Hello,

We are a young company developing non-contact probes for inspecting composite panels. Our first customers want to run two probes over the same panel and compare them. We need a twin XYZ positioning platform on a wheeled cart. The first units should reach users this year, followed by about 40 a year.

Panels are up to 400 mm square and, with their fixtures, 75 mm high. The fixtures use M6 screws on a 25 mm grid. Each probe head weighs up to 15 kg and mounts on four M4 screws on a 25 mm square, with two 4 mm pins 40 mm apart. We make its arm, up to 80 mm wide, to reach down to the panel.

Each head must travel at least 500 mm along the cart, 400 mm across and 450 mm up and down. Both must reach a common strip at least 300 mm long, though they can take turns there. With a full head we need 200 mm/s level and 40 mm/s vertically. Positions should repeat within 0.05 mm. If power fails, no head may drop.

The platform moves between labs, through doors 1.2 m wide and 2.0 m high and in a lift 1.6 m deep. Without heads it should weigh no more than 160 kg. It works indoors at 15 to 30 °C, in a fenced test bay, so guards are not part of your job.

Our control cabinet stands beside it and supplies 48 V at most. We fit the cable chains on site, so please leave places for them.

You build linear-motion units. Please work with the tooling you already own, as we can't wait for new dies or moulds. Two fitters with hand tools and a dial gauge should be able to assemble it.

Regards

## Design

## What two heads over one panel ask for

The heads share a strip but take turns there, so they can work from opposite ends. The machine must pass over a 75 mm panel and still fit a 1.2 m door.

I set every ramp at 500 mm/s² and top speed at 255 mm/s, which stops in 255²/(2 × 500) = 65 mm. The governing loads are:

- **Lifting:** head and Z carriage, about 15.6 kg × (9.81 + 0.5) = 161 N.
- **Pushing a bridge:** about 30 kg with its head × 0.5 = 15 N, plus friction and cable drag.
- **Tipping the column:** with the head at the top, 147 N × 0.052 m + 7.5 N × 0.6 m = 12 N m on the Y guide. The column's own mass brings it to about 14 N m.

## Choices that set the layout

| Question | Chosen | Weighed against it | Why it loses |
|---|---|---|---|
| Where the bridges run | Both on one pair of X units | A pair for each bridge | Two more 120 mm foot plates cut the 530 mm of clear board to 290 mm; the panel needs 400 |
| X drive | Linear motors | Ball screws | Each carriage would need its own screw, and a way past the other's |
| Y and Z drive | 16 × 10 ball screw | Belt, 40 mm a turn | 161 N asks 1.1 N m of the belt pulley, but 0.28 N m of the screw |
| Y and Z guide | 15 mm rail, long block | 12 mm rail, short block | Its moment ratings, about 25 and 14 N m, would be used up by 14 N m of roll and 7 N m of pitch |
| Cart | Bolted slotted profile | Welded steel | Its top would need machining after welding, and every later fitting new holes |

The X units stand 650 mm apart on a 1350 × 850 mm breadboard. The tool faces look toward each other, 52 mm inboard of their bridges. Each bridge travels 600 mm, and the faces share a 444 mm strip.

## Driving a bridge from both ends

Each X unit is a channel with two 9 mm rails, and a magnet track on its floor. Both carriages use the same track. A mover under each end of a bridge gives 2 × 44.8 = 90 N continuously, against 15 N plus drag. With one mover, drag at the far end would rack the bridge.

The 0.8 mm air gap depends on the heights of the rail seats and the track seat. All three are milled in one holding, so the raw profile does not affect it.

The bridges cannot pass each other. The controller keeps them at least 260 mm apart, with a laser gap sensor as backup. It stops them at 255 mm, where heads deeper than 75 mm have already met, so its switching points must be set wider for such heads. Buffers meet at 240 mm, where the 210 mm adapters still leave 30 mm for a finger.

## Letting the span find itself

The distance between two X units never matches a bridge exactly. The front adapter of each bridge sits on dowels. The rear one has slots across the span and is tightened last, from above, so tightening does not strain the rails. Slots cannot follow a span that changes along the travel, so the units are still set parallel by dial gauge.

## One slide, used four times

Y and Z use the same 643 mm slide with 500 mm stroke. At 10 mm lead, 255 mm/s is 1,530 rpm. The drives limit the motors to 1 N m, or 1 × 2π × 0.9 / 0.010 = 565 N.

A double-row bearing rated at 4 kN takes thrust at the motor end. The far bearing floats, because the aluminium base expands more than the steel screw.

A ball screw runs back under load, so the Z motors have brakes. Holding takes 15.6 × 9.81 × 0.010 / 2π = 0.24 N m; the brake holds 1.3 N m.

The guide block is rated at 73 N m in roll and 58 N m in pitch. Force and moments together use about a third of that. Each 50 mm between tool face and the head's centre of mass adds 7 N m.

## Pieces at 40 machines a year

No piece justifies its own die or mould. Profiles come from dies we own or from bought bar. Everything else is cut from plate, sheet or rod.

| Pieces | Material | Process, and what it asks of the shape |
|---|---|---|
| Frame rails, legs | 6063-T6 | Bought 45 × 90 bar, sawn; slots replace most holes |
| X base, lid, X carriage, slide base | 6063-T6 | Sawn from our profiles; guide seats milled in one holding |
| Slide carriage, bearing block, end and motor plates, X end blocks, adapters, column foot and upright | 6061-T6 | Milled; related seats and dowel holes from one side |
| X foot | 6061-T6 | Flat laser-cut outline, then drilled |
| Shelf, trays | 5052-H32 | Laser-cut; one bend, on the front tray |
| Caster plates, bearing covers | S235 steel | Laser-cut flat |
| Sensor flags | 301 spring strip | Laser-cut flat; X flags turn over for the other hand |
| Bearing spacer | 303 stainless | Turned, faces ground parallel |
| Cable outlets, clamps | Acetal | Milled, with half-round beds |
| Head brackets, chain brackets | 6063-T6 | Sawn from angle, then drilled; chain brackets also slotted |
| Hall boards | FR4 | Circuit board on two pillars |

Guides, screws, motors, bearings, couplings, sensors, casters and the breadboard are bought. The casters carry 100 kg each. If an uneven floor leaves machine and heads, up to 175 kg, on two of them, each takes 88 kg with the bridges centred. With both at one end and the heads at the front, one takes 87.5 + 60 × 300 / 1214 = 102 kg. That is over its rating, so stronger casters must be chosen before release.

## Leads and chains

Every lead ends in a keyed plug. The coil and Hall leads of each X carriage are clamped at an outlet on its outer side. Trays along both long edges take the X chains, and threads in the adapters and column feet take chain ends.

The customer picks the chains, so fixed holes could miss their pattern. Each tray has 20 slots across it instead, beyond the board's edge, for screws up to M6 at any spacing up to 55 mm. The middle of the slots lies 93 mm outside the adapters' edge. The threads in adapters and column feet are M4, in pairs 25 mm apart, so a chain end there needs an angle made to suit the chain, which we don't supply.

On a Z slide a chain would find only a side slot and two M4 threads. An angle bracket on the base, at mid-stroke, and another on the carriage use these, on the side without sensors. Their slots take M4 screws up to 31 mm apart. Between them is room for a chain 70 mm high over its bend, which arches upward, clear of the column foot; a lower chain needs packing under one end. The screws on the carriage's bracket stand up to 3 mm in front of the tool face, so a head that reaches more than 31 mm from the slide's centreline on that side needs a relief over them.

## Building and servicing it

1. Put slot nuts into the profiles, bolt up two side frames, join them, then add casters, shelf and board.
2. Build each X unit on its foot plate. Screw down each magnet length before bringing the next near.
3. Fix the front unit as datum and set the rear one parallel by dial gauge.
4. Build the slides, with chain brackets on the two for Z, set the bridges on their front dowels, and tighten the rear.
5. Add column brackets and Z slides, then connect and test limits and brakes.

For service, each X lid slides out lengthwise under the bridges once its four screws are out.

## Check against the brief

| Target | Verdict |
|---|---|
| Travel 500 / 400 / 450 mm | Met: 600 / 500 / 500. Facing heads 120 mm deep, kept 10 mm apart, leave 505 mm along the cart; beyond 122 mm deep they miss 500, so the customer must confirm the depth. With an 80 mm arm below bridge level, 423 mm across |
| Common strip 300 mm | Met: 444 mm at the tool faces with heads up to 72 mm deep; 375 mm at the middle of heads 120 mm deep |
| Panel 400 mm square, 75 mm high | Met once the hanging Y leads are in their chains: 530 mm between foot plates, 89 mm under the adapters |
| Head 15 kg, its screws and pins | Met for guide, screw and brake, with pins up to 3.5 mm long and a back that clears the chain's screws; stiffness below |
| 200 mm/s level, 40 vertical | Met on ratings: X 255; slides 230 level and 50 upright at their rated 188 N, against 161 N |
| Repeat within 0.05 mm | To be tested |
| No drop on power failure | Met for holding: the brake holds five times the load; the slip while it closes is to be tested |
| Door 1.2 × 2.0 m, lift 1.6 m | Met: 1.02 m wide, 1.68 m high, under 1.5 m long with casters swung out |
| 160 kg | Not shown yet: an estimate of 130 to 145 kg leaves 15 kg at worst; to be weighed |
| 48 V | Met: motors on 48 V, the rest on 24 and 5 V |
| M6 grid | Met: M6 threads every 25 mm |
| Places for chains | Met: slotted trays for the fixed ends of the X chains, threads in adapters and column feet for the customer's own angles, and a slotted bracket for either end of each Z chain |
| Existing tooling | Met: no new die or mould |
| Assembly by two fitters | To be tested on the first build |
| 15 to 30 °C | Met for the screws, whose far bearings float: 15 K asks about 0.1 mm, and they have 1 mm; accuracy to be tested |
| First units this year, then 40 a year | Delivery of bought parts to be confirmed |

Besides the casters, these weak spots remain:

- **The slide base is slender.** With 208 N at mid-span, the base alone, over the 572 mm between the X carriages' inner wings and with no help from the adapters, sags 208 × 572³ / (48 × 69,000 × 21,000) = 0.6 mm. With column tilt I expect 1 to 2 mm at the tool under a full head, still to be tested. Heavy heads need a correction map, still to be made; if the customer's controller can't use one, the base must be stiffened.
- **The slides have 1.25 mm beyond their stroke.** They must approach the limits at 20 mm/s, from which they stop in 0.4 mm; sensors 70 mm before each end of the stroke call for that speed.
- **The scan field sits toward the front.** An 80 mm arm below bridge level loses the last 77 mm of front travel to the adapters.
- **The tool centre stays at least 225 mm above the board,** so arms must be long.
- **The slides run open.** Only wipers and seals keep dust out; if the customer's panels shed any, covers must be added.

design.py (build123d, millimetres) builds the pieces and their assembly, and ends with product, the parts list, where each made piece names the folder of its shop programs. Its other words: bodies: what moves as one, the first standing still; joins: how the copies of a body hold; joints: a tree, each at 0 in the pose drawn; flexible: thin and springy; couples: gears, screws, belts and cables; cables: drawn only; order: each copy with the way it comes from, and how far; show: about six seconds of the product at work; yearly: how many are made in a year; spec: the ratings, loads, sizes and flows of such a product; drives: what moves each axis; tools: tool points with their payload; tolerances: datums, sizes and fits that matter, by piece. Part 1 of 3:

FILE: design.py
"""Twin XYZ positioning platform on a cart: two ball-screw gantries on a pair of linear-motor units over a breadboard."""
import math
from collections import defaultdict
from typing import NamedTuple

from build123d import *


# ---------------------------------------------------------------- standards
PITCH = {2.5: 0.45, 3: 0.5, 4: 0.7, 5: 0.8, 6: 1, 8: 1.25}
TAP_DRILL = {2.5: 2.05, 3: 2.5, 4: 3.3, 5: 4.2, 6: 5, 8: 6.8}
CLEARANCE = {2.5: 2.9, 3: 3.4, 4: 4.5, 5: 5.5, 6: 6.6, 8: 9}
COUNTERBORE = {3: (6, 3.4), 4: (8, 4.4), 5: (10, 5.4), 6: (11, 6.4)}
CAP_HEAD = {2.5: (4.5, 2), 3: (5.5, 2.5), 4: (7, 3), 5: (8.5, 4), 6: (10, 5), 8: (13, 6)}  # ISO 4762: head, key
BUTTON_HEAD = {3: (5.7, 1.65, 2), 4: (7.6, 2.2, 2.5), 5: (9.5, 2.75, 3), 6: (10.5, 3.3, 4), 8: (14, 4.4, 5)}  # ISO 7380: head, height, key
BUTTON_FLANGE = {3: (6.9, 0.7), 4: (9.4, 0.8), 8: (17.8, 1.5)}  # ISO 7380-2: across, high
DOWEL, PLATE_DOWEL, DOWEL_OUT = (4, 10), (3, 8), 3  # ISO 2338: across, long
DOWEL_FIT = 0.03  # stock dowel reamers are so much under size for a press fit, and over size for a slip fit
DOWEL_SLIP = DOWEL[0] + DOWEL_FIT
LEAD_IN = 0.5
EDGE_BREAK = 0.3  # on cut edges that a hand meets
SIDES = (-1, 1)

# ---------------------------------------------------------------- ratings
SPEED, RAMP = 255, 500  # mm/s and mm/s2, on every axis
BRAKING = math.ceil(SPEED ** 2 / (2 * RAMP))

# ---------------------------------------------------------------- cart
CART_L, CART_W, LEG_L = 1350, 850, 480
CELL, CORE_D, CORE_FLAT, PROFILE_R, PROFILE_WALL = 45, TAP_DRILL[8], 8, 3, 1.6  # catalogue profile 45 x 90, slot 10
SLOT_W, SLOT_LIP, SLOT_ROOM, PROFILE_WEB, PROFILE_CROWN, CROWN_RIB = 10, 3, 20, 1.4, 2, (9, 5.5)
SHORT_RAIL_L = CART_W - 4 * CELL
CAP_T, CAP_PRESS = 3, 0.1
CORE_SCREW_L = 25
BRACKET_L, BRACKET_W, BRACKET_TOE, GUSSET_L, GUSSET_W, GUSSET_TOE, FLANGE_T = 46, 30, 14, 95, 28, 8, 6
BRACKET_COVER_T, PEG_D, PEG_BOSS, PEG_GRIP = 2, 5, (8, 23), 8
BRACKET_BOLTS, GUSSET_BOLTS = (27,), (28, 68)
CASTER_H, WHEEL_D, WHEEL_W, HUB_D, TRAIL, AXLE_D = 150, 125, 32, 98, 38, 10
CASTER_TOP, CASTER_TOP_T, CASTER_BOLTS, CASTER_AT = (100, 80), 3, (80, 60), (68, 48)
CASTER_PLATE, CASTER_PLATE_T, CASTER_PLATE_EYE = (140, 115), 10, 50
SHELF_L, SHELF_T, SHELF_PITCH, SHELF_STATIONS = 900, 2, 160, 6
BOARD_T, GRID = 12, 25  # metric optical breadboard: M6 on a 25 grid
FRAME_Z = CASTER_H + CASTER_PLATE_T
FRAME_TOP = FRAME_Z + 2 * CELL + LEG_L
BOARD_TOP = FRAME_TOP + BOARD_T
LEG_X, RAIL_Y, SHORT_RAIL_X = CART_L / 2 - CELL / 2, CART_W / 2 - CELL, CART_L / 2 - CELL

# ---------------------------------------------------------------- X unit: x along it, y toward the board's middle, z from its underside
# The X unit and the slide are units of the maker's catalogue: their profiles come from the dies and the stock of those lines.
X_STROKE, X_REACH, X_UNIT_Y = 600, 430, 325
X_UNIT_L, X_UNIT_W, X_UNIT_H, X_END_T = 1200, 80, 75, 20
X_BASE_L = X_UNIT_L - 2 * X_END_T
X_WALL, X_WALL_H = 3, 62
X_FLOOR, X_CHANNEL, X_LEDGE, X_LEDGE_T, X_CHAMBER_Z = 8.8, 34, 40.8, 7, 12
TRACK_Z, TRACK_PLAY = 8, 0.4  # the track's seat, milled into the floor with the rail seats, sets the air gap
X_RAIL_Y, X_RAIL_Z, X_BLOCK_X = 23, 40, 74
FOOT_W, FOOT_T, FOOT_BOLT_Y, FOOT_BOLT_X = 120, 8, 50, (125, 350, 575)
FOOT_SLOT_L = 8  # leaves an M6 screw 1 each way, and lies wholly under its head
TRAY_L, TRAY_IN, TRAY_OUT, TRAY_T, TRAY_R, TAB_W, TAB_H = 1310, -41, -180, 3, 8, 60, 40
TRAY_CHAIN_L, TRAY_CHAIN_Y, TRAY_CHAIN_PITCH, TRAY_CHAIN_COUNT = 62, -140, 50, 20  # slots for chain ends, beyond the board's edge
LID_W, LID_T, LID_RIB = 64, 3, (5, 12)
TRACK_W, TRACK_IRON, MAGNET, POLE_PITCH, AIR_GAP = 32, 5, (10, 20, 3), 12, 0.8
TRACK_LENGTHS, TRACK_POLES, TRACK_GAP, TRACK_BOLT_Y = 6, 16, 0.6, 13  # the track is sold in lengths, which lie in a row
TRACK_PITCH = TRACK_POLES * POLE_PITCH
MOVER_L, MOVER_W = 104, 32
X_CARRIAGE_L, X_CARRIAGE_W, X_BODY_W, WING_T = 190, 88, 70, 10
X_CARRIAGE_Z, NECK_Z, DECK_Z, WING_Z = 50, 64, 69, 81
TROUGH_W, TROUGH_Z, CABLE_WAY_X, CABLE_WAY_W, CABLE_WAY_Z = 23, 57, -20, 20, 61
BUFFER_D, BUFFER_L, BUFFER_Z = 15, 25, 60  # where two buffers meet, the adapters leave 30 for a finger
HALL_BOARD, HALL_T, HALL_X, HALL_PLUG, PILLAR_L = (36, 30), 1.6, 73, (-11, -7), 30
HALL_PITCH = 2 * POLE_PITCH / 3
SCALE, SCALE_Z = (1040, 1.5, 10), 43.5
HEAD, HEAD_X, HEAD_GAP, HEAD_ANGLE = (28, 16, 13), 16, 0.5, (15, 30, 3)
OUTLET, LEAD_Z, LEAD_PITCH = (38, 10, 13), 66.5, 13
CABLE_CLAMP_T, CABLE_SQUEEZE = 7, 0.4
FITTING_Z, X_FLAG_X, X_SENSOR_X = 74, 85, (519, 539, 559)  # slow-down, home and limit
FLAG_T, FLAG_W, FLAG_TIP_Z = 1, 6, 22
X_FLAG_TIP = X_SENSOR_X[-1] - X_REACH - 1 - FLAG_W / 2  # trips the limit 1 past the stroke, and the slow-down 69 short of the buffer
X_FLAG_BLADE = (35, 10)  # it keeps the limit covered until the buffer is squeezed
GAP_SENSOR, GAP_SENSOR_Z = (20, 10, 20), 60
ADAPTER_L, ADAPTER_W, ADAPTER_T, TONGUE_W, TONGUE_L = 210, 94, 10, 44, 165
SPAN_FLOAT = 1.5  # each way, in the slots of an adapter

# ---------------------------------------------------------------- slide for Y and Z: x from the motor face, z from its underside
STROKE, HOME, LEAD = 500, 100, 10
SLIDE_L, PLATE_T, BASE_W, BASE_H, AXIS_Z = STROKE + 143, 9, 40, 20, 50
MOUNT_Y, MOUNT_X = 10, (57, 107, 157, 257, 357, 457, 507, 557, 607)
SIDE_SLOT_Z, SMALL_SLOT = 11, (4.5, 1.5, 8.2, 4)  # opening, lip, width and depth of the room
KEYWAY_STOCK = 0.3  # a side, on the lips of the bottom slot
RAIL_SEAT_Z, RAIL_X, RAIL_L, SEAT_PLAY = 17, 58.5, 575, 0.1
MOTOR_PLATE, END_PLATE = (57, 80), (42, 65)
MOTOR_W, MOTOR_L, MOTOR_BOLT, MOTOR_PILOT, MOTOR_FLANGE, SHAFT_D, SHAFT_L = 57, 120, 47.14, 38.1, 5, 8, 21  # NEMA 23
ENCODER_L, BRAKE_L, ROTOR_D, OUTLET_H = 20, 36, 30, 9
BELL_L, SEAM, BOOT_D, BOOT_L = 12, 0.5, 10, 6
POWER_OUTLET_X, SIGNAL_OUTLET_X = -22, -52
COUPLING_X, COUPLING_D, COUPLING_HUB, COUPLING_JAW = 7, 25, 8, 9
SUPPORT_X, SUPPORT_T, SUPPORT_FOOT, SUPPORT_TOP = 39.5, 14, (13, 8), 65
COVER, COVER_T, COVER_BOLTS, COVER_NIP, SHOULDER_D = (38, 28), 2, (29, 19), 0.2, 22
SEAT_PLACE = 0.02  # each way, on the mouth and on the shoulder of the thrust bearing's seat
SPACER_D, SPACER_L = 12.8, 1.5
LOCK_NUT_D, LOCK_NUT_T, LOCK_NUT_SLOT, LOCK_NUT_PITCH = 18, 5.2, (3, 1.8), 0.75
BEARING_BORE, BEARING_D, BEARING_W, INNER_RING_D = 10, 19, 5, 12.9  # bearing 6800
THRUST_D, THRUST_W, THRUST_RING_D = 26, 12, 13.8  # double-row angular contact bearing 3000, 4 kN along its axis at rest
FLOATING_X, SCREW_END = SLIDE_L - 8, SLIDE_L - 0.8
SCREW_D, SCREW_ROOT, SCREW_X, SCREW_L = 16, 13.6, 56, 575
NUT_D, NUT_L, NUT_FLANGE, NUT_FLATS, NUT_FLANGE_T, NUT_PCD = 28, 37, 48, 40, 10, 38  # 16 x 10 ball nut, 47 long, flange to DIN 69051
CARRIAGE_L, CARRIAGE_W, CARRIAGE_Z, CARRIAGE_TOP = 65, 48, 31, 70.2
CARRIAGE_LANDS, CARRIAGE_RELIEF = (4.5, 18.5), 0.5
BLOCK_X, TOOL_X = 3, -3
TOOL_PITCH, TOOL_DOWEL_PITCH, FLAG_Z = 25, 40, (45, 55)
CHAIN_ANGLE, CHAIN_BRACKET_L, CHAIN_HEEL = (50, 30, 3), 40, (-7, 69)  # heels on base and carriage leave 70 for a Z chain
# The slide runs only 1.25 past its stroke, so it comes to a limit at a creep speed of 20 mm/s, from which it stops in 0.4.
OVERRUN, SLOW_DOWN = 0.5, BRAKING + 4
SLIDE_SENSOR_X = (HOME - OVERRUN - FLAG_W / 2, HOME + SLOW_DOWN - FLAG_W / 2, HOME + STROKE - SLOW_DOWN + FLAG_W / 2,
                  HOME + STROKE + OVERRUN + FLAG_W / 2)  # limit and home, two slow-down sensors, limit
COLUMN_FOOT_X, COLUMN_FOOT_W, COLUMN_FOOT_T, COLUMN_BACK = (-35, 50), 100, 10, 18
UPRIGHT_H, UPRIGHT_T, GROOVE = 150, 12, 1
BRIDGE_Y = 282  # the motor face of each Y slide
POWER_D, SIGNAL_D, SENSOR_D = 5, 4, 2.5
MOTOR_LEAD_D = 7


class Guide(NamedTuple):
    """A miniature profile rail and its ball block."""
    rail_w: float
    rail_h: float
    pitch: float
    sunk: float
    block_l: float
    steel_l: float
    block_w: float
    under: float
    top: float
    bolts: tuple
    tap: float


# The block bears 9.1 kN, 73 N m of roll and 58 N m of pitch at rest. A column with 15 kg at its top, on the ramps of X and Y,
# asks 0.2 kN, 14 N m and 7 N m: a third of that. The catalogue slide has a 12 rail and a short block, too weak for it
MGN15H = Guide(15, 10, 40, 4.5, 58.8, 43.4, 32, 4, 16, (25, 25), 4)
MGN9H = Guide(9, 6.5, 20, 3.5, 39.9, 29.9, 20, 2, 10, (16, 15), 3)

POSE_X, POSE_Y, POSE_Z = (-303, 385), (294, 322), (169, 582)

# ---------------------------------------------------------------- holes and outlines
WAYS = {"+X": (1, 0, 0), "-X": (-1, 0, 0), "+Y": (0, 1, 0), "-Y": (0, -1, 0), "+Z": (0, 0, 1), "-Z": (0, 0, -1)}
DOWN = (Align.CENTER, Align.CENTER, Align.MAX)
UP = (Align.CENTER, Align.CENTER, Align.MIN)


def point(way, level, spot):
    """A point of the face that looks this way; spot holds its other two coordinates in order."""
    at = list(spot)
    at.insert("XYZ".index(way[1]), level)
    return Vector(*at)


class Holes(NamedTuple):
    """Like holes in the face that looks one way and lies at level."""
    way: str
    level: float
    spots: list
    d: float
    depth: float
    through: bool = False
    thread: float = 0
    thread_depth: float = 0
    head: tuple = (0, 0)
    fit: bool = False
    lead_in: float = 0
    length: float = 0  # of a slot, along x unless it is turned

    def mouths(self, down=0):
        return [Plane(point(self.way, self.level, s), z_dir=WAYS[self.way]).location * Pos(0, 0, -down) for s in self.spots]

    def seats(self):
        return self.mouths(self.head[1])


def tapped(way, level, spots, size, depth, through=False):
    return Holes(way, level, spots, TAP_DRILL[size], depth if through else depth + 3 * PITCH[size], through, size, depth)


def clearance(way, level, spots, size, depth):
    return Holes(way, level, spots, CLEARANCE[size], depth, True)


def counterbored(way, level, spots, size, depth):
    return clearance(way, level, spots, size, depth)._replace(head=COUNTERBORE[size])


def seat(way, level, spots, d, depth, through=False):
    """A reamed or bored seat with its lead-in."""
    return Holes(way, level, spots, d, depth, through, fit=True, lead_in=LEAD_IN if d > DOWEL_SLIP else 0.3)


def press_seats(way, level, spots, dowel=DOWEL):
    return seat(way, level, spots, dowel[0] - DOWEL_FIT, dowel[1] - DOWEL_OUT)


def slip_seats(way, level, spots, depth, dowel=DOWEL, through=False):
    return seat(way, level, spots, dowel[0] + DOWEL_FIT, depth, through)


def drill(*patterns):
    """Cuts the holes from the piece in hand."""
    for h in patterns:
        with Locations(*h.mouths()):
            for d, depth in ((h.thread, h.thread_depth), h.head, (h.d, h.depth * (h.depth > h.thread_depth))):
                if depth:
                    Cylinder(d / 2, depth, align=DOWN, mode=Mode.SUBTRACT)
            if h.lead_in:
                Cone(h.d / 2, h.d / 2 + h.lead_in, h.lead_in, align=DOWN, mode=Mode.SUBTRACT)


def slot(slots, turn=0):
    """Cuts slots through the plate in hand."""
    with BuildSketch(Plane.XY.offset(slots.level)) as shapes:
        with Locations(*slots.spots):
            SlotOverall(slots.length, slots.d, rotation=turn)
    extrude(shapes.sketch, slots.depth, both=True, mode=Mode.SUBTRACT)


def rims(*faces):
    """The edges round the outside of these faces."""
    return [edge for face in faces for edge in face.outer_wire().edges()]


def four(a, b, at=(0, 0)):
    return [(at[0] + i * a / 2, at[1] + j * b / 2) for i, j in ((-1, -1), (1, -1), (1, 1), (-1, 1))]


def row(pitch, count, middle=0):
    return [middle + (k - (count - 1) / 2) * pitch for k in range(count)]


def oblong(u0, u1, v0, v1, r=0):
    return [(u0, v0, r), (u1, v0, r), (u1, v1, r), (u0, v1, r)]


def mirrored(half):
    """A whole outline from its right half, which runs from bottom to top."""
    return half + [(-u, *rest) for u, *rest in reversed(half)]


def arcs(corners):
    """For each corner (u, v, radius) of an outline: where its rounding starts, its middle, its end and its centre."""
    found = []
    for k, (u, v, *r) in enumerate(corners):
        at = Vector(u, v)
        if not (r and r[0]):
            found.append((at, at, at, None))
            continue
        back, on = ((Vector(*corners[(k + step) % len(corners)][:2]) - at).normalized() for step in SIDES)
        half, inward = math.radians(back.get_angle(on)) / 2, (back + on).normalized()
        centre = at + inward * (r[0] / math.sin(half))
        found.append((at + back * (r[0] / math.tan(half)), centre - inward * r[0], at + on * (r[0] / math.tan(half)), centre))
    return found


def outline(corners):
    """The face within an outline of straight lines and rounded corners."""
    rounds, edges = arcs(corners), []
    for (start, middle, end, centre), following in zip(rounds, rounds[1:] + rounds[:1]):
        if centre is not None:
            edges.append(Edge.make_three_point_arc(start, middle, end))
        if (following[0] - end).length > 1e-6:
            edges.append(Edge.make_line(end, following[0]))
    face = Face(Wire(edges))
    return face if face.normal_at().Z > 0 else -face


def prism(corners, axis, start, end, mode=Mode.ADD):
    """Extrudes an outline along an axis, into or out of the piece in hand."""
    plane = {"X": Plane.YZ.offset(start), "Y": Plane.XZ.offset(-start), "Z": Plane.XY.offset(start)}[axis]
    extrude(plane * outline(corners), end - start, dir=WAYS["+" + axis], mode=mode)


def rod(d, start, end, mode=Mode.ADD):
    """A round length on the x axis."""
    with Locations(Plane.YZ.offset(start)):
        Cylinder(d / 2, end - start, align=UP, mode=mode)


def polar(r, degrees):
    return r * math.cos(math.radians(degrees)), r * math.sin(math.radians(degrees))


# ---------------------------------------------------------------- cart: made pieces
CORE_DIAGONAL = CORE_FLAT / math.sqrt(2)
CORE_EDGE = [(CORE_FLAT, 2 * CORE_DIAGONAL - CORE_FLAT), (CORE_DIAGONAL + PROFILE_WEB / 2, CORE_DIAGONAL - PROFILE_WEB / 2)]  # an octagon


def frame_slot(at, turn):
    """The corners of one 10 mm slot of the profile cell centred at y = at, in the face that looks toward turn degrees."""
    face, lip, room = CELL / 2, CELL / 2 - SLOT_LIP, SLOT_ROOM / 2
    half = [*CORE_EDGE, (room + PROFILE_WEB, room), (lip, room), (lip, SLOT_W / 2), (face, SLOT_W / 2)]
    c, s = (round(v) for v in polar(1, turn))
    return [(at + c * u - s * v, s * u + c * v) for u, v in [(u, -v) for u, v in reversed(half)] + half]


PROFILE_HALF = [*frame_slot(CELL / 2, 270), (CELL, -CELL / 2, PROFILE_R), *frame_slot(CELL / 2, 0), (CELL, CELL / 2, PROFILE_R),
                *frame_slot(CELL / 2, 90)]
PROFILE = mirrored(PROFILE_HALF)
VOID_IN, VOID_OUT = SLOT_ROOM / 2 + PROFILE_WALL, CELL / 2 - PROFILE_WALL
MIDDLE_VOID = [*[(CELL / 2 - u, v) for u, v in CORE_EDGE], (CELL / 2 - VOID_IN, VOID_IN - PROFILE_WEB),
               (CELL / 2 - VOID_IN, CELL / 2 - PROFILE_CROWN), (CROWN_RIB[0] / 2, CELL / 2 - PROFILE_CROWN),
               (CROWN_RIB[0] / 2, CELL / 2 - CROWN_RIB[1])]
PROFILE_VOIDS = [mirrored([(u, -v) for u, v in reversed(MIDDLE_VOID)] + MIDDLE_VOID),
                 *[oblong(i * (CELL / 2 + VOID_IN), i * (CELL / 2 + VOID_OUT), j * VOID_IN, j * VOID_OUT, 1.2) for i in SIDES
                   for j in SIDES]]
CORES = [(side * CELL / 2, 0) for side in SIDES]
KEY_HOLES = Holes("+Z", CORE_FLAT, four(2 * LEG_X, CELL), 7, 2 * CORE_FLAT, True)  # a key reaches the core screws through these
SHELF_X = row(SHELF_PITCH, SHELF_STATIONS)
SHELF_TAPS = tapped("-Z", -CELL / 2, [(x, 0) for x in SHELF_X], 5, CROWN_RIB[1], True)
LEG_TAPS = [tapped(way, side * LEG_L / 2, CORES, 8, CORE_SCREW_L) for way, side in (("-X", -1), ("+X", 1))]


def frame_member(length, *holes):
    """A length of the 45 x 90 profile along x."""
    with BuildPart() as member:
        with BuildSketch(Plane.YZ):
            add(outline(PROFILE))
            add([outline(void) for void in PROFILE_VOIDS], mode=Mode.SUBTRACT)
            with Locations(*CORES):
                Circle(CORE_D / 2, mode=Mode.SUBTRACT)
        extrude(amount=length / 2, both=True)
        drill(*holes)
    return member.part


def make_upper_rail():
    return frame_member(CART_L, KEY_HOLES)


def make_lower_rail():
    return frame_member(CART_L, KEY_HOLES, SHELF_TAPS)


def make_short_rail():
    return frame_member(SHORT_RAIL_L)


def make_leg():
    return frame_member(LEG_L, *LEG_TAPS)


CASTER_PLATE_OUTLINE = oblong(0, CASTER_PLATE[0], 0, CASTER_PLATE[1], 2)
CASTER_PLATE_LONG = [(CASTER_PLATE[0] - 12, CELL / 2 + k * CELL) for k in (0, 1)]
CASTER_PLATE_SHORT = [(CELL / 2 + k * CELL, CASTER_PLATE[1] - 13) for k in (0, 1)]
CASTER_PLATE_BOLTS = clearance("+Z", CASTER_PLATE_T / 2, CASTER_PLATE_LONG + CASTER_PLATE_SHORT, 8, CASTER_PLATE_T)
CASTER_PLATE_WINDOW = Holes("+Z", CASTER_PLATE_T / 2, [CASTER_AT], CASTER_PLATE_EYE, CASTER_PLATE_T, True)
CASTER_PLATE_TAPS = tapped("+Z", CASTER_PLATE_T / 2, four(*CASTER_BOLTS, CASTER_AT), 8, CASTER_PLATE_T, True)  # caster holes 80 x 60


def make_caster_plate():
    """Ties a long and a short rail together at a corner; turned over, it serves the other hand."""
    with BuildPart() as plate:
        prism(CASTER_PLATE_OUTLINE, "Z", -CASTER_PLATE_T / 2, CASTER_PLATE_T / 2)
        drill(CASTER_PLATE_BOLTS, CASTER_PLATE_WINDOW, CASTER_PLATE_TAPS)
    return plate.part


SHELF_OUTLINE = oblong(-SHELF_L / 2, SHELF_L / 2, -CART_W / 2, CART_W / 2, 3)
SHELF_HOLES = clearance("+Z", SHELF_T, [(x, side * (RAIL_Y + out)) for side in SIDES for x in SHELF_X for out in (0, CELL / 2)], 5, SHELF_T)


def make_shelf():
    with BuildPart() as shelf:
        prism(SHELF_OUTLINE, "Z", 0, SHELF_T)
        chamfer(rims(*shelf.faces().filter_by(Axis.Z)), EDGE_BREAK)
        drill(SHELF_HOLES)
    return shelf.part


# ---------------------------------------------------------------- breadboard: bought to size, with its fixing holes counterbored to order
BOARD_OUTLINE = oblong(-CART_L / 2, CART_L / 2, -CART_W / 2, CART_W / 2, 2)
GRID_X, GRID_Y = row(GRID, CART_L // GRID - 1), row(GRID, CART_W // GRID - 1)
BOARD_GRID = tapped("+Z", BOARD_T, [(x, y) for y in GRID_Y for x in GRID_X], 6, BOARD_T, True)
BOARD_LONG = [(x, side * (RAIL_Y - CELL / 2)) for side in SIDES for x in row(15 * GRID, 4)]
BOARD_SHORT = four(2 * SHORT_RAIL_X - CELL, 13 * GRID) + [(side * CELL / 2, side * 6.5 * GRID) for side in SIDES]
BOARD_BOLTS = counterbored("+Z", BOARD_T, BOARD_LONG + BOARD_SHORT, 6, BOARD_T)


def make_breadboard():
    grid = [Wire.make_circle(BOARD_GRID.thread / 2, Plane((x, y, 0))) for x, y in BOARD_GRID.spots]
    with BuildPart() as board:
        extrude(Face(outline(BOARD_OUTLINE).outer_wire(), grid), BOARD_T, dir=(0, 0, 1), clean=False)
        drill(BOARD_BOLTS)
    return board.part


# ---------------------------------------------------------------- X unit: made pieces
def small_slot(opening=SMALL_SLOT[0]):
    """The corners of a sensor slot, as (depth below the face, offset along it)."""
    _, lip, width, depth = SMALL_SLOT
    half = [(0, opening / 2), (lip, opening / 2), (lip, width / 2), (lip + depth, width / 2)]
    return [(d, -s) for d, s in half] + half[::-1]


X_BASE_BOLTS = [(x, side * 27) for side in SIDES for x in row(260, 5)]
FOOT_OUTLINE = oblong(-X_UNIT_L / 2, X_UNIT_L / 2, -FOOT_W / 2, FOOT_W / 2, 2)
FOOT_STATIONS = sorted(side * x for side in SIDES for x in FOOT_BOLT_X)
FOOT_ROWS = row(2 * FOOT_BOLT_Y, 2)
FOOT_SPOTS = [(x, side * X_UNIT_Y + y) for side in SIDES for y in FOOT_ROWS for x in FOOT_STATIONS]


def board_fixings(way, level, rows, depth):
    """Holes and slots for M6 on the board's 25 grid: the middle stations locate, and the slots take up the scatter along the board."""
    near, far = ([(side * x, y) for y in rows for side in SIDES for x in some] for some in (FOOT_BOLT_X[:1], FOOT_BOLT_X[1:]))
    return clearance(way, level, near, 6, depth), clearance(way, level, far, 6, depth)._replace(length=FOOT_SLOT_L)


FOOT_BASE_BOLTS = counterbored("-Z", -FOOT_T, X_BASE_BOLTS, 4, FOOT_T)
FOOT_HOLES, FOOT_SLOTS = board_fixings("-Z", -FOOT_T, FOOT_ROWS, FOOT_T)


def make_x_foot():
    with BuildPart() as foot:
        prism(FOOT_OUTLINE, "Z", -FOOT_T, 0)
        chamfer(rims(*foot.faces().filter_by(Axis.Z)), EDGE_BREAK)
        drill(FOOT_BASE_BOLTS, FOOT_HOLES)
        slot(FOOT_SLOTS)
    return foot.part


X_SIDE, X_INSIDE = X_UNIT_W / 2, X_UNIT_W / 2 - X_WALL
X_BASE_HALF = [(X_SIDE, 0, 1), (X_SIDE, X_WALL_H, 1), (X_INSIDE, X_WALL_H, 1), (X_INSIDE, X_LEDGE, 1), (X_CHANNEL / 2, X_LEDGE, 1),
               (X_CHANNEL / 2, X_FLOOR, 0.5)]
X_BASE_SECTION = [*mirrored(X_BASE_HALF)[:-1], *[(d - X_SIDE, SIDE_SLOT_Z - s) for d, s in small_slot()], (-X_SIDE, 0, 1)]
CHAMBER_IN, CHAMBER_TOP = X_CHANNEL / 2 + X_WALL, X_RAIL_Z - X_LEDGE_T
CHAMBER = [(CHAMBER_IN, X_CHAMBER_Z), (X_INSIDE - 5, X_CHAMBER_Z), (X_INSIDE - 5, X_CHAMBER_Z + 5), (X_INSIDE, X_CHAMBER_Z + 10),
           (X_INSIDE, CHAMBER_TOP), (CHAMBER_IN, CHAMBER_TOP)]
X_CHAMBERS = [[(side * y, z, 1.5) for y, z in CHAMBER] for side in SIDES]
X_RAIL_SEATS = [(side * X_RAIL_Y, MGN9H.rail_w + SEAT_PLAY) for side in SIDES]
TRACK_SEAT_W = TRACK_W + TRACK_PLAY
X_RAIL_HOLES = row(MGN9H.pitch, 57)
X_RAIL_TAPS = tapped("+Z", X_RAIL_Z, [(x, side * X_RAIL_Y) for side in SIDES for x in X_RAIL_HOLES[::4]], 3, X_LEDGE_T, True)
TRACK_X, TRACK_BOLT_PITCHES = row(TRACK_PITCH, TRACK_LENGTHS), (TRACK_PITCH / 2, 2 * TRACK_BOLT_Y)
TRACK_TAPS = tapped("+Z", TRACK_Z, [at for x in TRACK_X for at in four(*TRACK_BOLT_PITCHES, (x, 0))], 2.5, TRACK_Z, True)
X_BASE_TAPS = tapped("-Z", 0, X_BASE_BOLTS, 4, X_CHAMBER_Z, True)
X_PORTS = [(side * y, z) for side in SIDES for y, z in ((27, 6), (33, 37))]
X_END_TAPS = [tapped(way, side * X_BASE_L / 2, X_PORTS, 4, 12) for way, side in (("-X", -1), ("+X", 1))]


def make_x_base():
    """The channel: magnet track in a seat in its floor, a rail on each hollow ledge, a sensor slot in the outer wall."""
    with BuildPart() as base:
        with BuildSketch(Plane.YZ):
            add(outline(X_BASE_SECTION))
            add([outline(chamber) for chamber in X_CHAMBERS], mode=Mode.SUBTRACT)
        extrude(amount=X_BASE_L / 2, both=True)
        for y, width in X_RAIL_SEATS:
            prism(oblong(y - width / 2, y + width / 2, X_RAIL_Z, X_LEDGE), "X", -X_BASE_L / 2, X_BASE_L / 2, Mode.SUBTRACT)
        prism(oblong(-TRACK_SEAT_W / 2, TRACK_SEAT_W / 2, TRACK_Z, X_FLOOR), "X", -X_BASE_L / 2, X_BASE_L / 2, Mode.SUBTRACT)
        drill(X_RAIL_TAPS, TRACK_TAPS, X_BASE_TAPS, *X_END_TAPS)
    return base.part


LID_Z, LID_SEAT_W, LID_BOLT_Y = X_UNIT_H - LID_T, LID_W + 0.6, 22
RIB_WAY_W, RIB_WAY_Z = LID_RIB[0] + 1, LID_Z - LID_RIB[1] - 1  # the lid slides out through it, under the bridges
X_END_OUTLINE = oblong(-X_SIDE, X_SIDE, 0, X_UNIT_H, 1.5)
X_END_BOLTS = counterbored("+X", X_END_T, X_PORTS, 4, X_END_T)
X_END_LID_TAPS = tapped("+Z", LID_Z, [(X_END_T / 2, side * LID_BOLT_Y) for side in SIDES], 3, 9)


def make_x_end_block():
    with BuildPart() as block:
        prism(X_END_OUTLINE, "X", 0, X_END_T)
        prism(oblong(-LID_SEAT_W / 2, LID_SEAT_W / 2, LID_Z, X_UNIT_H), "X", 0, X_END_T, Mode.SUBTRACT)
        prism(oblong(-RIB_WAY_W / 2, RIB_WAY_W / 2, RIB_WAY_Z, LID_Z), "X", 0, X_END_T, Mode.SUBTRACT)
        drill(X_END_BOLTS, X_END_LID_TAPS)
    return block.part


LID_SECTION = mirrored([(LID_RIB[0] / 2, -LID_RIB[1], 1), (LID_RIB[0] / 2, 0), (LID_W / 2, 0, 0.5), (LID_W / 2, LID_T, 1.5)])
LID_RIB_L = X_BASE_L - 2
LID_HOLES = Holes("-Z", 0, four(X_UNIT_L - X_END_T, 2 * LID_BOLT_Y), 4, LID_T, True)  # wide for M3: lid and base are both sawn to length


def make_x_lid():
    """The rib keeps the lid from sagging onto the carriages; it is cut back at the end blocks."""
    with BuildPart() as lid:
        prism(LID_SECTION, "X", -X_UNIT_L / 2, X_UNIT_L / 2)
        for side in SIDES:
            prism(oblong(side * LID_RIB_L / 2, side * X_UNIT_L / 2, -LID_W / 2, LID_W / 2), "Z", -LID_RIB[1], 0, Mode.SUBTRACT)
        ends = lid.faces().filter_by(Axis.X).sort_by(Axis.X)
        chamfer(rims(ends[0], ends[-1]), EDGE_BREAK)
        drill(LID_HOLES)
    return lid.part


TRAY_OUTLINE = oblong(-TRAY_L / 2, TRAY_L / 2, TRAY_OUT, TRAY_IN, TRAY_R)
TRAY_HOLES, TRAY_SLOTS = board_fixings("+Z", TRAY_T, [-FOOT_BOLT_Y], TRAY_T)
TRAY_CHAIN_SLOTS = clearance("+Z", TRAY_T, [(x, TRAY_CHAIN_Y) for x in row(TRAY_CHAIN_PITCH, TRAY_CHAIN_COUNT)], 6,
                             TRAY_T)._replace(length=TRAY_CHAIN_L)
TAB_R, TAB_X = TRAY_T, (-TRAY_L / 2, TAB_W - TRAY_L / 2)
TAB_OUTLINE = [(TAB_X[0], -TAB_R), (TAB_X[0], -TAB_H, TRAY_R), (TAB_X[1], -TAB_H, TRAY_R), (TAB_X[1], -TAB_R)]
TAB_FACES = (TRAY_OUT - TAB_R, TRAY_OUT - TAB_R - TRAY_T)


def make_rear_tray():
    """The shelf that takes the X cable chains."""
    with BuildPart() as tray:
        prism(TRAY_OUTLINE, "Z", 0, TRAY_T)
        chamfer(rims(*tray.faces().filter_by(Axis.Z)), EDGE_BREAK)
        drill(TRAY_HOLES)
        slot(TRAY_SLOTS)
        slot(TRAY_CHAIN_SLOTS, 90)
    return tray.part


def make_front_tray():
    inner, outer = TAB_FACES
    root, knee = TRAY_OUT + TRAY_T, -TAB_R - TRAY_T
    with BuildPart() as tab:
        prism(TAB_OUTLINE, "Y", outer, inner)
        chamfer(rims(*tab.faces().filter_by(Axis.Y)), EDGE_BREAK)
    with BuildPart() as tray:
        prism([(TAB_X[0], TRAY_OUT), *TRAY_OUTLINE[1:]], "Z", 0, TRAY_T)
        chamfer(rims(*tray.faces().filter_by(Axis.Z)), EDGE_BREAK)
        prism([(root, TRAY_T), (outer, TRAY_T, TAB_R + TRAY_T), (outer, knee), (inner, knee), (inner, 0, TAB_R), (root, 0)], "X", *TAB_X)
        add(tab.part)
        drill(TRAY_HOLES)
        slot(TRAY_SLOTS)
        slot(TRAY_CHAIN_SLOTS, 90)
    return tray.part


WING_OUT, WING_IN, WING_Y = X_CARRIAGE_W / 2, X_CARRIAGE_W / 2 - WING_T, (X_CARRIAGE_W - WING_T) / 2


def x_carriage_section(stock=0):
    """A body that runs inside the channel, and two wings that reach round the lid."""
    return mirrored([(X_BODY_W / 2, X_CARRIAGE_Z - stock), (X_BODY_W / 2, NECK_Z, 0.5), (WING_OUT, NECK_Z, 0.5), (WING_OUT, WING_Z + stock),
                     (WING_IN, WING_Z + stock), (WING_IN, DECK_Z, 0.5), (TROUGH_W / 2, DECK_Z, 0.5), (TROUGH_W / 2, TROUGH_Z, 0.5)])


X_BLOCKS = four(2 * X_BLOCK_X, 2 * X_RAIL_Y)
X_BLOCK_BOLTS = clearance("+Z", DECK_Z, [s for at in X_BLOCKS for s in four(*MGN9H.bolts, at)], 3,
                          DECK_Z - X_CARRIAGE_Z)._replace(head=(6, 13.5))
MOVER_BOLTS = clearance("+Z", TROUGH_Z, four(80, 14), 4, TROUGH_Z - X_CARRIAGE_Z)._replace(head=(8, 3))
HALL_HOLES = Holes("+Z", HALL_T, [(0, side * 8) for side in SIDES], 3.2, HALL_T, True)
PILLAR_BOLTS = clearance("+Z", TROUGH_Z, [(HALL_X + x, y) for x, y in HALL_HOLES.spots], 3, TROUGH_Z - X_CARRIAGE_Z)
ADAPTER_SPOTS, ADAPTER_DOWELS = four(136, 2 * WING_Y), [(side * 45, WING_Y) for side in SIDES]
WING_TAPS = tapped("+Z", WING_Z, ADAPTER_SPOTS, 4, WING_Z - NECK_Z - 6)
WING_DOWELS = press_seats("+Z", WING_Z, ADAPTER_DOWELS)
HEAD_BOLT_X, OUTLET_BOLT_X, X_FLAG_BOLT_X = row(16, 2), row(30, 2), row(8, 2)
FITTINGS = ((-X_FLAG_X, X_FLAG_BOLT_X), (CABLE_WAY_X, OUTLET_BOLT_X), (HEAD_X, HEAD_BOLT_X), (X_FLAG_X, X_FLAG_BOLT_X))
FITTING_TAPS = tapped("-Y", -WING_OUT, [(at + x, FITTING_Z) for at, bolts in FITTINGS for x in bolts], 3, WING_T, True)
BUFFER_TAPS = [tapped(way, side * X_CARRIAGE_L / 2, [(X_RAIL_Y, BUFFER_Z)], 4, 10) for way, side in (("-X", -1), ("+X", 1))]
CABLE_WAY = (CABLE_WAY_X - CABLE_WAY_W / 2, CABLE_WAY_X + CABLE_WAY_W / 2)
X_WINDOWS = [oblong(CABLE_WAY[0], CABLE_WAY[1] + 8, -22, -2, 3.5), oblong(49, 67, -TROUGH_W / 2 + 0.5, -2, 3.5)]


def make_x_carriage():
    with BuildPart() as carriage:
        prism(x_carriage_section(), "X", -X_CARRIAGE_L / 2, X_CARRIAGE_L / 2)
        prism(oblong(*CABLE_WAY, -WING_OUT, 0), "Z", CABLE_WAY_Z, WING_Z, Mode.SUBTRACT)
        for window in X_WINDOWS:
            prism(window, "Z", X_CARRIAGE_Z, DECK_Z, Mode.SUBTRACT)
        drill(X_BLOCK_BOLTS, MOVER_BOLTS, PILLAR_BOLTS, WING_TAPS, WING_DOWELS, FITTING_TAPS, *BUFFER_TAPS)
    return carriage.part


HALL_OUTLINE = oblong(-HALL_BOARD[0] / 2, HALL_BOARD[0] / 2, -HALL_BOARD[1] / 2, HALL_BOARD[1] / 2)


def make_hall_board():
    """Three Hall switches, a third of a pole pair apart, for commutation"""
    with BuildPart() as board:
        prism(HALL_OUTLINE, "Z", 0, HALL_T)
        drill(HALL_HOLES)
    return board.part


HEAD_Z = SCALE_Z + HEAD[2] / 2
HEAD_SPOTS = [(x, 9) for x in HEAD_BOLT_X]
HEAD_BRACKET_HOLES = [Holes("+Z", HEAD_ANGLE[2], HEAD_SPOTS, 4.5, HEAD_ANGLE[2], True),  # wide for M3: the head's gap is set on a shim
                      clearance("+Y", HEAD_ANGLE[2], [(x, FITTING_Z - HEAD_Z) for x in HEAD_BOLT_X], 3, HEAD_ANGLE[2])]


def make_head_bracket():
    w, h, wall = HEAD_ANGLE
    with BuildPart() as bracket:
        prism([(0, 0), (w, 0), (w, wall), (wall, wall), (wall, h), (0, h)], "X", -HEAD[0] / 2, HEAD[0] / 2)
        drill(*HEAD_BRACKET_HOLES)
    return bracket.part


OUTLET_OUTLINE = oblong(-OUTLET[0] / 2, OUTLET[0] / 2, 0, OUTLET[1], 2)
OUTLET_TOP, CABLE_CLAMP_Z = LEAD_Z + OUTLET[2], LEAD_Z - CABLE_CLAMP_T
OUTLET_BOLTS = counterbored("+Y", OUTLET[1], [(x, FITTING_Z) for x in OUTLET_BOLT_X], 3, OUTLET[1])
OUTLET_CLAMP_BOLT = counterbored("+Z", OUTLET_TOP, [(0, OUTLET[1] / 2)], 3, OUTLET[2])
CABLE_CLAMP_TAP = tapped("+Z", LEAD_Z, OUTLET_CLAMP_BOLT.spots, 3, CABLE_CLAMP_T, True)
LEAD_GROOVES = [(side * LEAD_PITCH / 2, d) for side, d in ((1, POWER_D), (-1, SIGNAL_D))]


def lead_grooves(up):
    """A half-round bed for each lead, a little too shallow, in the half that lies up or down from the leads."""
    for x, d in LEAD_GROOVES:
        with Locations((x, OUTLET[1] / 2, LEAD_Z - up * CABLE_SQUEEZE / 2)):
            Cylinder(d / 2, OUTLET[1], rotation=(90, 0, 0), mode=Mode.SUBTRACT)


def make_cable_outlet():
    """Closes the cable way of an X carriage."""
    with BuildPart() as outlet:
        prism(OUTLET_OUTLINE, "Z", LEAD_Z, OUTLET_TOP)
        lead_grooves(1)
        drill(OUTLET_BOLTS, OUTLET_CLAMP_BOLT)
    return outlet.part


def make_cable_clamp():
    """Grips both leads against the outlet; it comes off, so that they go in with their plugs on."""
    with BuildPart() as clamp:
        prism(OUTLET_OUTLINE, "Z", CABLE_CLAMP_Z, LEAD_Z)
        lead_grooves(-1)
        drill(CABLE_CLAMP_TAP)
    return clamp.part


X_FLAG_EAR, X_FLAG_KNEE_Z, X_FLAG_ARM = (17, 12), 42, X_FLAG_TIP - X_FLAG_X
EAR_LOW, EAR_HIGH = (FITTING_Z + side * X_FLAG_EAR[1] / 2 for side in SIDES)
BLADE_HEEL, BLADE_TOP = X_FLAG_ARM + FLAG_W / 2 - X_FLAG_BLADE[0], FLAG_TIP_Z + X_FLAG_BLADE[1]
X_FLAG_OUTLINE = [(BLADE_HEEL, FLAG_TIP_Z, 1), (X_FLAG_ARM + FLAG_W / 2, FLAG_TIP_Z, 1),
                  (X_FLAG_ARM + FLAG_W / 2, X_FLAG_KNEE_Z + FLAG_W, 4), (X_FLAG_EAR[0] / 2, EAR_HIGH, 4), (-X_FLAG_EAR[0] / 2, EAR_HIGH, 2),
                  (-X_FLAG_EAR[0] / 2, EAR_LOW, 2), (X_FLAG_EAR[0] / 2, EAR_LOW, 4), (X_FLAG_ARM - FLAG_W / 2, X_FLAG_KNEE_Z, 4),
                  (X_FLAG_ARM - FLAG_W / 2, BLADE_TOP, 2), (BLADE_HEEL, BLADE_TOP, 1)]
X_FLAG_HOLES = clearance("+Z", FLAG_T, [(x, FITTING_Z) for x in X_FLAG_BOLT_X], 3, FLAG_T)
SLIDE_FLAG_OUTLINE = mirrored([(FLAG_W / 2, FLAG_TIP_Z, 1), (FLAG_W / 2, FLAG_Z[0] - 6, 1), (6, FLAG_Z[0] - 6, 1),
                               (6, FLAG_Z[1] + 6, 2)])
SLIDE_FLAG_HOLES = clearance("+Z", FLAG_T, [(0, z) for z in FLAG_Z], 4, FLAG_T)


def make_x_flag():
    """Its arm runs ahead of the carriage, and its blade trails back from the arm's tip; turned over, it serves the other end."""
    with BuildPart() as flag:
        prism(X_FLAG_OUTLINE, "Z", 0, FLAG_T)
        drill(X_FLAG_HOLES)
    return flag.part


def make_slide_flag():
    with BuildPart() as flag:
        prism(SLIDE_FLAG_OUTLINE, "Z", 0, FLAG_T)
        drill(SLIDE_FLAG_HOLES)
    return flag.part


ADAPTER_OUTLINE = mirrored([(ADAPTER_L / 2, -ADAPTER_W / 2, 2), (ADAPTER_L / 2, ADAPTER_W / 2, 2), (TONGUE_W / 2, ADAPTER_W / 2, 8),
                            (TONGUE_W / 2, TONGUE_L, 2)])
ADAPTER_STATIONS = [X_UNIT_Y + BRIDGE_Y - x for x in reversed(MOUNT_X[-3:])] + [X_UNIT_Y - BRIDGE_Y + MOUNT_X[1]]
ADAPTER_SLOTS = Holes("+Z", ADAPTER_T, ADAPTER_SPOTS, 5, ADAPTER_T, True, head=(10, 3))
ADAPTER_SEATS = slip_seats("-Z", 0, ADAPTER_DOWELS, ADAPTER_T, through=True)
ADAPTER_KEYS = press_seats("+Z", ADAPTER_T, [(0, 70), (0, 135)])
ADAPTER_ACCESS = clearance("+Z", ADAPTER_T, PILLAR_BOLTS.spots, 6, ADAPTER_T)  # over the Hall board's screws
ADAPTER_SLIDE_BOLTS = counterbored("-Z", 0, [(side * MOUNT_Y, y) for y in ADAPTER_STATIONS for side in SIDES], 4, ADAPTER_T)
ADAPTER_CHAIN_TAPS = tapped("-Y", -ADAPTER_W / 2, [(side * x, ADAPTER_T / 2) for side in SIDES for x in (56, 81)], 4, 8)


def make_bridge_adapter():
    """Spans the wings of an X carriage; its tongue carries one end of a Y slide, which two pins in the keyway hold square.
    The front one sits on dowels. The rear one has none: it finds the span in its slots, and is tightened last, from above."""
    with BuildPart() as adapter:
        prism(ADAPTER_OUTLINE, "Z", 0, ADAPTER_T)
        for width, depth in ((ADAPTER_SLOTS.d, ADAPTER_SLOTS.depth), ADAPTER_SLOTS.head):
            with BuildSketch(Plane.XY.offset(ADAPTER_T)):
                with Locations(*ADAPTER_SLOTS.spots):
                    SlotCenterToCenter(2 * SPAN_FLOAT, width, rotation=90)
            extrude(amount=-depth, mode=Mode.SUBTRACT)
        under, *_, top = adapter.faces().sort_by(Axis.Z)
        chamfer([*rims(under), *top.edges()], EDGE_BREAK)
        drill(ADAPTER_SEATS, ADAPTER_KEYS, ADAPTER_ACCESS, ADAPTER_SLIDE_BOLTS, ADAPTER_CHAIN_TAPS)
    return adapter.part


# ---------------------------------------------------------------- slide: made pieces
def hole_line(z, into):
    """The small vee that marks a row of mounting holes along the base."""
    return [(MOUNT_Y - 0.6, z), (MOUNT_Y, z + into * 0.5), (MOUNT_Y + 0.6, z)][::into]


KEYWAY_W = DOWEL_SLIP
BASE_SECTION = mirrored([*[(s, d) for d, s in small_slot(KEYWAY_W - 2 * KEYWAY_STOCK)[4:]], *hole_line(0, 1), (BASE_W / 2, 0, 0.8),
                         *[(BASE_W / 2 - d, SIDE_SLOT_Z + s) for d, s in small_slot()], (BASE_W / 2, BASE_H, 0.8), *hole_line(BASE_H, -1)])
RAIL_SEAT_W = MGN15H.rail_w + SEAT_PLAY
RAIL_HOLES = row(MGN15H.pitch, 15)
RAIL_MIDDLE = RAIL_X + RAIL_L / 2
PORTS = [(side * MOUNT_Y, SIDE_SLOT_Z) for side in SIDES]
PLATE_DOWELS = [(side * 15, 3.5) for side in SIDES]  # they bring each plate's seat onto the screw's axis
SUPPORT_SPOTS = [(SUPPORT_X - 7, side * 11) for side in SIDES]
BASE_ENDS = (("-X", PLATE_T), ("+X", SLIDE_L - PLATE_T))
BASE_MOUNTS = tapped("+Z", BASE_H, [(x, side * MOUNT_Y) for side in SIDES for x in MOUNT_X], 4, BASE_H, True)._replace(head=(6, 7))
BASE_RAIL_TAPS = tapped("+Z", RAIL_SEAT_Z, [(RAIL_MIDDLE + x, 0) for x in RAIL_HOLES], 3, 8)
BASE_SUPPORT_TAPS = tapped("+Z", BASE_H, SUPPORT_SPOTS, 4, 10)
BASE_END_TAPS = [tapped(way, x, PORTS, 4, 13) for way, x in BASE_ENDS]
BASE_END_SEATS = [slip_seats(way, x, PLATE_DOWELS, DOWEL_OUT + 1, PLATE_DOWEL) for way, x in BASE_ENDS]


def make_slide_base():
    """The lips of its bottom slot are milled to a keyway for the pins of adapter and upright."""
    start, end = (x for _, x in BASE_ENDS)
    with BuildPart() as base:
        prism(BASE_SECTION, "X", start, end)
        prism(oblong(-RAIL_SEAT_W / 2, RAIL_SEAT_W / 2, RAIL_SEAT_Z, BASE_H), "X", start, end, Mode.SUBTRACT)
        prism(oblong(-KEYWAY_W / 2, KEYWAY_W / 2, 0, SMALL_SLOT[1]), "X", start, end, Mode.SUBTRACT)
        drill(BASE_MOUNTS, BASE_RAIL_TAPS, BASE_SUPPORT_TAPS, *BASE_END_TAPS, *BASE_END_SEATS)
    return base.part


ON_AXIS = [(0, AXIS_Z)]
MOTOR_PLATE_OUTLINE = oblong(-MOTOR_PLATE[0] / 2, MOTOR_PLATE[0] / 2, 0, MOTOR_PLATE[1], 3)
MOTOR_PLATE_BOLTS = counterbored("-X", 0, PORTS, 4, PLATE_T)
MOTOR_PLATE_DOWELS = press_seats("+X", PLATE_T, PLATE_DOWELS, PLATE_DOWEL)
MOTOR_TAPS = tapped("-X", 0, four(MOTOR_BOLT, MOTOR_BOLT, ON_AXIS[0]), 4, PLATE_T, True)  # NEMA 23
MOTOR_SEAT = seat("-X", 0, ON_AXIS, MOTOR_PILOT, PLATE_T, True)


def make_motor_plate():
    with BuildPart() as plate:
        prism(MOTOR_PLATE_OUTLINE, "X", 0, PLATE_T)
        drill(MOTOR_SEAT, MOTOR_TAPS, MOTOR_PLATE_BOLTS, MOTOR_PLATE_DOWELS)
    return plate.part


END_PLATE_OUTLINE = oblong(-END_PLATE[0] / 2, END_PLATE[0] / 2, 0, END_PLATE[1], 2)
END_PLATE_BOLTS = counterbored("+X", PLATE_T, PORTS, 4, PLATE_T)
END_PLATE_DOWELS = press_seats("-X", 0, PLATE_DOWELS, PLATE_DOWEL)
END_PLATE_SEAT = seat("+X", PLATE_T, ON_AXIS, BEARING_D, PLATE_T, True)  # bearing 6800, free to float along it


def make_end_plate():
    with BuildPart() as plate:
        prism(END_PLATE_OUTLINE, "X", 0, PLATE_T)
        drill(END_PLATE_SEAT, END_PLATE_BOLTS, END_PLATE_DOWELS)
    return plate.part


TONGUE_Z, SUPPORT_FOOT_X, SUPPORT_FOOT_Z = RAIL_SEAT_Z + 0.2, SUPPORT_X - SUPPORT_FOOT[0], BASE_H + SUPPORT_FOOT[1]
SUPPORT_OUTLINE = mirrored([(BASE_W / 2, TONGUE_Z), (BASE_W / 2, SUPPORT_TOP, 3)])
SUPPORT_SEAT = seat("-X", SUPPORT_X, ON_AXIS, THRUST_D, THRUST_W - COVER_NIP)  # bearing 3000
SUPPORT_SHOULDER = Holes("-X", SUPPORT_X, ON_AXIS, SHOULDER_D, SUPPORT_T, True)
SUPPORT_TAPS = tapped("-X", SUPPORT_X, four(*COVER_BOLTS, ON_AXIS[0]), 3, 8)
SUPPORT_BOLTS = counterbored("+Z", SUPPORT_FOOT_Z, SUPPORT_SPOTS, 4, SUPPORT_FOOT[1])

def make_bearing_block():
    """Takes the screw's thrust, and a hanging load, on the shoulder of its seat; a tongue locates it in the rail seat."""
    with BuildPart() as block:
        prism(SUPPORT_OUTLINE, "X", SUPPORT_FOOT_X, SUPPORT_X + SUPPORT_T)
        prism(oblong(-BASE_W / 2, BASE_W / 2, SUPPORT_FOOT_Z, SUPPORT_TOP), "X", SUPPORT_FOOT_X, SUPPORT_X, Mode.SUBTRACT)
        for side in SIDES:
            prism(oblong(side * MGN15H.rail_w / 2, side * BASE_W / 2, TONGUE_Z, BASE_H), "X", SUPPORT_FOOT_X, SUPPORT_X + SUPPORT_T,
                  Mode.SUBTRACT)
        drill(SUPPORT_SHOULDER, SUPPORT_SEAT, SUPPORT_TAPS, SUPPORT_BOLTS)
    return block.part


COVER_OUTLINE = [(*corner, 3) for corner in four(*COVER)]
COVER_HOLES = clearance("+Z", COVER_T, four(*COVER_BOLTS), 3, COVER_T)
COVER_EYE = Holes("+Z", COVER_T, [(0, 0)], SHOULDER_D, COVER_T, True)


def make_bearing_cover():
    """Clamps the thrust bearing's outer ring on the block's shoulder; even the narrowest ring stands proud of its seat"""
    with BuildPart() as cover:
        prism(COVER_OUTLINE, "Z", 0, COVER_T)
        drill(COVER_EYE, COVER_HOLES)
    return cover.part


SPACER_BORE = BEARING_BORE + 0.2


def make_bearing_spacer():
    """Passes the lock nut's force to the inner ring alone"""
    with BuildPart() as spacer:
        Cylinder(SPACER_D / 2, SPACER_L, align=UP)
        Hole(SPACER_BORE / 2)
    return spacer.part


CARRIAGE_OUTLINE = oblong(-CARRIAGE_L / 2, CARRIAGE_L / 2, -CARRIAGE_W / 2, CARRIAGE_W / 2, 1)
NUT_SPOTS = [polar(NUT_PCD / 2, a) for a in (-45, 0, 45, 135, 180, 225)]
TOOL_TAPS = tapped("+Z", CARRIAGE_TOP, four(TOOL_PITCH, TOOL_PITCH, (TOOL_X, 0)), 4, 8)
TOOL_SEATS = slip_seats("+Z", CARRIAGE_TOP - CARRIAGE_RELIEF, [(x, 0) for x in row(TOOL_DOWEL_PITCH, 2, TOOL_X)], 3.5)
BLOCK_SEAT_W, BLOCK_SEAT_Z = MGN15H.block_w + SEAT_PLAY, RAIL_SEAT_Z + MGN15H.top
BLOCK_BOLTS = clearance("+Z", CARRIAGE_TOP, four(*MGN15H.bolts, (BLOCK_X, 0)), 3,
                        CARRIAGE_TOP - BLOCK_SEAT_Z)._replace(head=(6, CARRIAGE_TOP - BLOCK_SEAT_Z - 2.5))
NUT_BORES = [Holes("-X", -CARRIAGE_L / 2, ON_AXIS, SCREW_D + 1, CARRIAGE_L, True), seat("-X", -CARRIAGE_L / 2, ON_AXIS, NUT_D, NUT_L + 1)]
NUT_TAPS = tapped("-X", -CARRIAGE_L / 2, [(y, AXIS_Z + z) for y, z in NUT_SPOTS], 5, 11.5)._replace(depth=13)
FLAG_TAPS = [tapped(way, side * CARRIAGE_W / 2, [(0, z) for z in FLAG_Z], 4, 12, True) for way, side in (("-Y", -1), ("+Y", 1))]


def make_slide_carriage():
    """Joins the ball nut to the ball block, which lies in a groove below; two lands along its top are the tool face."""
    inner, outer = CARRIAGE_LANDS
    with BuildPart() as carriage:
        prism(CARRIAGE_OUTLINE, "Z", CARRIAGE_Z, CARRIAGE_TOP)
        for relief in ((-CARRIAGE_W / 2, -outer), (-inner, inner), (outer, CARRIAGE_W / 2)):
            prism(oblong(*relief, CARRIAGE_TOP - CARRIAGE_RELIEF, CARRIAGE_TOP), "X", -CARRIAGE_L / 2, CARRIAGE_L / 2, Mode.SUBTRACT)
        prism(oblong(-BLOCK_SEAT_W / 2, BLOCK_SEAT_W / 2, CARRIAGE_Z, BLOCK_SEAT_Z), "X", -CARRIAGE_L / 2, CARRIAGE_L / 2, Mode.SUBTRACT)
        drill(TOOL_TAPS, TOOL_SEATS, BLOCK_BOLTS, *NUT_BORES, NUT_TAPS, *FLAG_TAPS)
    return carriage.part


CHAIN_NUT_HOLES = clearance("+Y", CHAIN_ANGLE[2], [(x, SIDE_SLOT_Z - CHAIN_HEEL[0]) for x in row(20, 2)], 3, CHAIN_ANGLE[2])
CHAIN_CARRIAGE_HOLES = clearance("+Y", CHAIN_ANGLE[2], [(0, CHAIN_HEEL[1] - z) for z in FLAG_Z], 4, CHAIN_ANGLE[2])
CHAIN_END_SLOTS = clearance("+Z", CHAIN_ANGLE[2], [(x, 27) for x in row(20, 2)], 4, CHAIN_ANGLE[2])._replace(length=36)


def make_chain_bracket():
    """Takes one end of a Z chain; it fits the side slot of a slide's base and, turned over, the side of its carriage."""
    w, h, wall = CHAIN_ANGLE
    with BuildPart() as bracket:
        prism([(0, 0), (w, 0), (w, wall), (wall, wall), (wall, h), (0, h)], "X", -CHAIN_BRACKET_L / 2, CHAIN_BRACKET_L / 2)
        drill(CHAIN_NUT_HOLES, CHAIN_CARRIAGE_HOLES)
        slot(CHAIN_END_SLOTS, 90)
    return bracket.part


COLUMN_FOOT_OUTLINE = oblong(*COLUMN_FOOT_X, -COLUMN_FOOT_W / 2, COLUMN_FOOT_W / 2, 2)
UPRIGHT_X, GROOVE_W = COLUMN_BACK + UPRIGHT_T / 2, UPRIGHT_T + SEAT_PLAY
UPRIGHT_SPOTS = [(UPRIGHT_X, y) for y in row(34, 3)]
COLUMN_FOOT_BOLTS = counterbored("+Z", COLUMN_FOOT_T, four(TOOL_PITCH, TOOL_PITCH), 4, COLUMN_FOOT_T)
COLUMN_FOOT_UNDER = counterbored("-Z", 0, UPRIGHT_SPOTS, 5, COLUMN_FOOT_T)
COLUMN_FOOT_DOWELS = press_seats("-Z", 0, [(0, y) for y in row(TOOL_DOWEL_PITCH, 2)])  # they clock the column
COLUMN_CHAIN_TAPS = [tapped(way, side * COLUMN_FOOT_W / 2, [(x, COLUMN_FOOT_T / 2) for x in (10, 35)], 4, 7)
                     for way, side in (("-Y", -1), ("+Y", 1))]


def make_column_foot():
    with BuildPart() as foot:
        prism(COLUMN_FOOT_OUTLINE, "Z", 0, COLUMN_FOOT_T)
        prism(oblong(UPRIGHT_X - GROOVE_W / 2, UPRIGHT_X + GROOVE_W / 2, COLUMN_FOOT_T - GROOVE, COLUMN_FOOT_T), "Y", -COLUMN_FOOT_W / 2,
              COLUMN_FOOT_W / 2, Mode.SUBTRACT)
        drill(COLUMN_FOOT_BOLTS, COLUMN_FOOT_UNDER, COLUMN_FOOT_DOWELS, *COLUMN_CHAIN_TAPS)
    return foot.part


UPRIGHT_OUTLINE = mirrored([(COLUMN_FOOT_W / 2, -GROOVE), (COLUMN_FOOT_W / 2, UPRIGHT_H, 4)])
UPRIGHT_BOLTS = counterbored("+X", UPRIGHT_T, [(side * MOUNT_Y, SLIDE_L - x) for x in MOUNT_X[-3:] for side in SIDES], 4, UPRIGHT_T)
UPRIGHT_KEYS = press_seats("-X", 0, [(0, 24), (0, 124)])
UPRIGHT_TAPS = tapped("-Z", -GROOVE, [(x - COLUMN_BACK, y) for x, y in UPRIGHT_SPOTS], 5, 14)
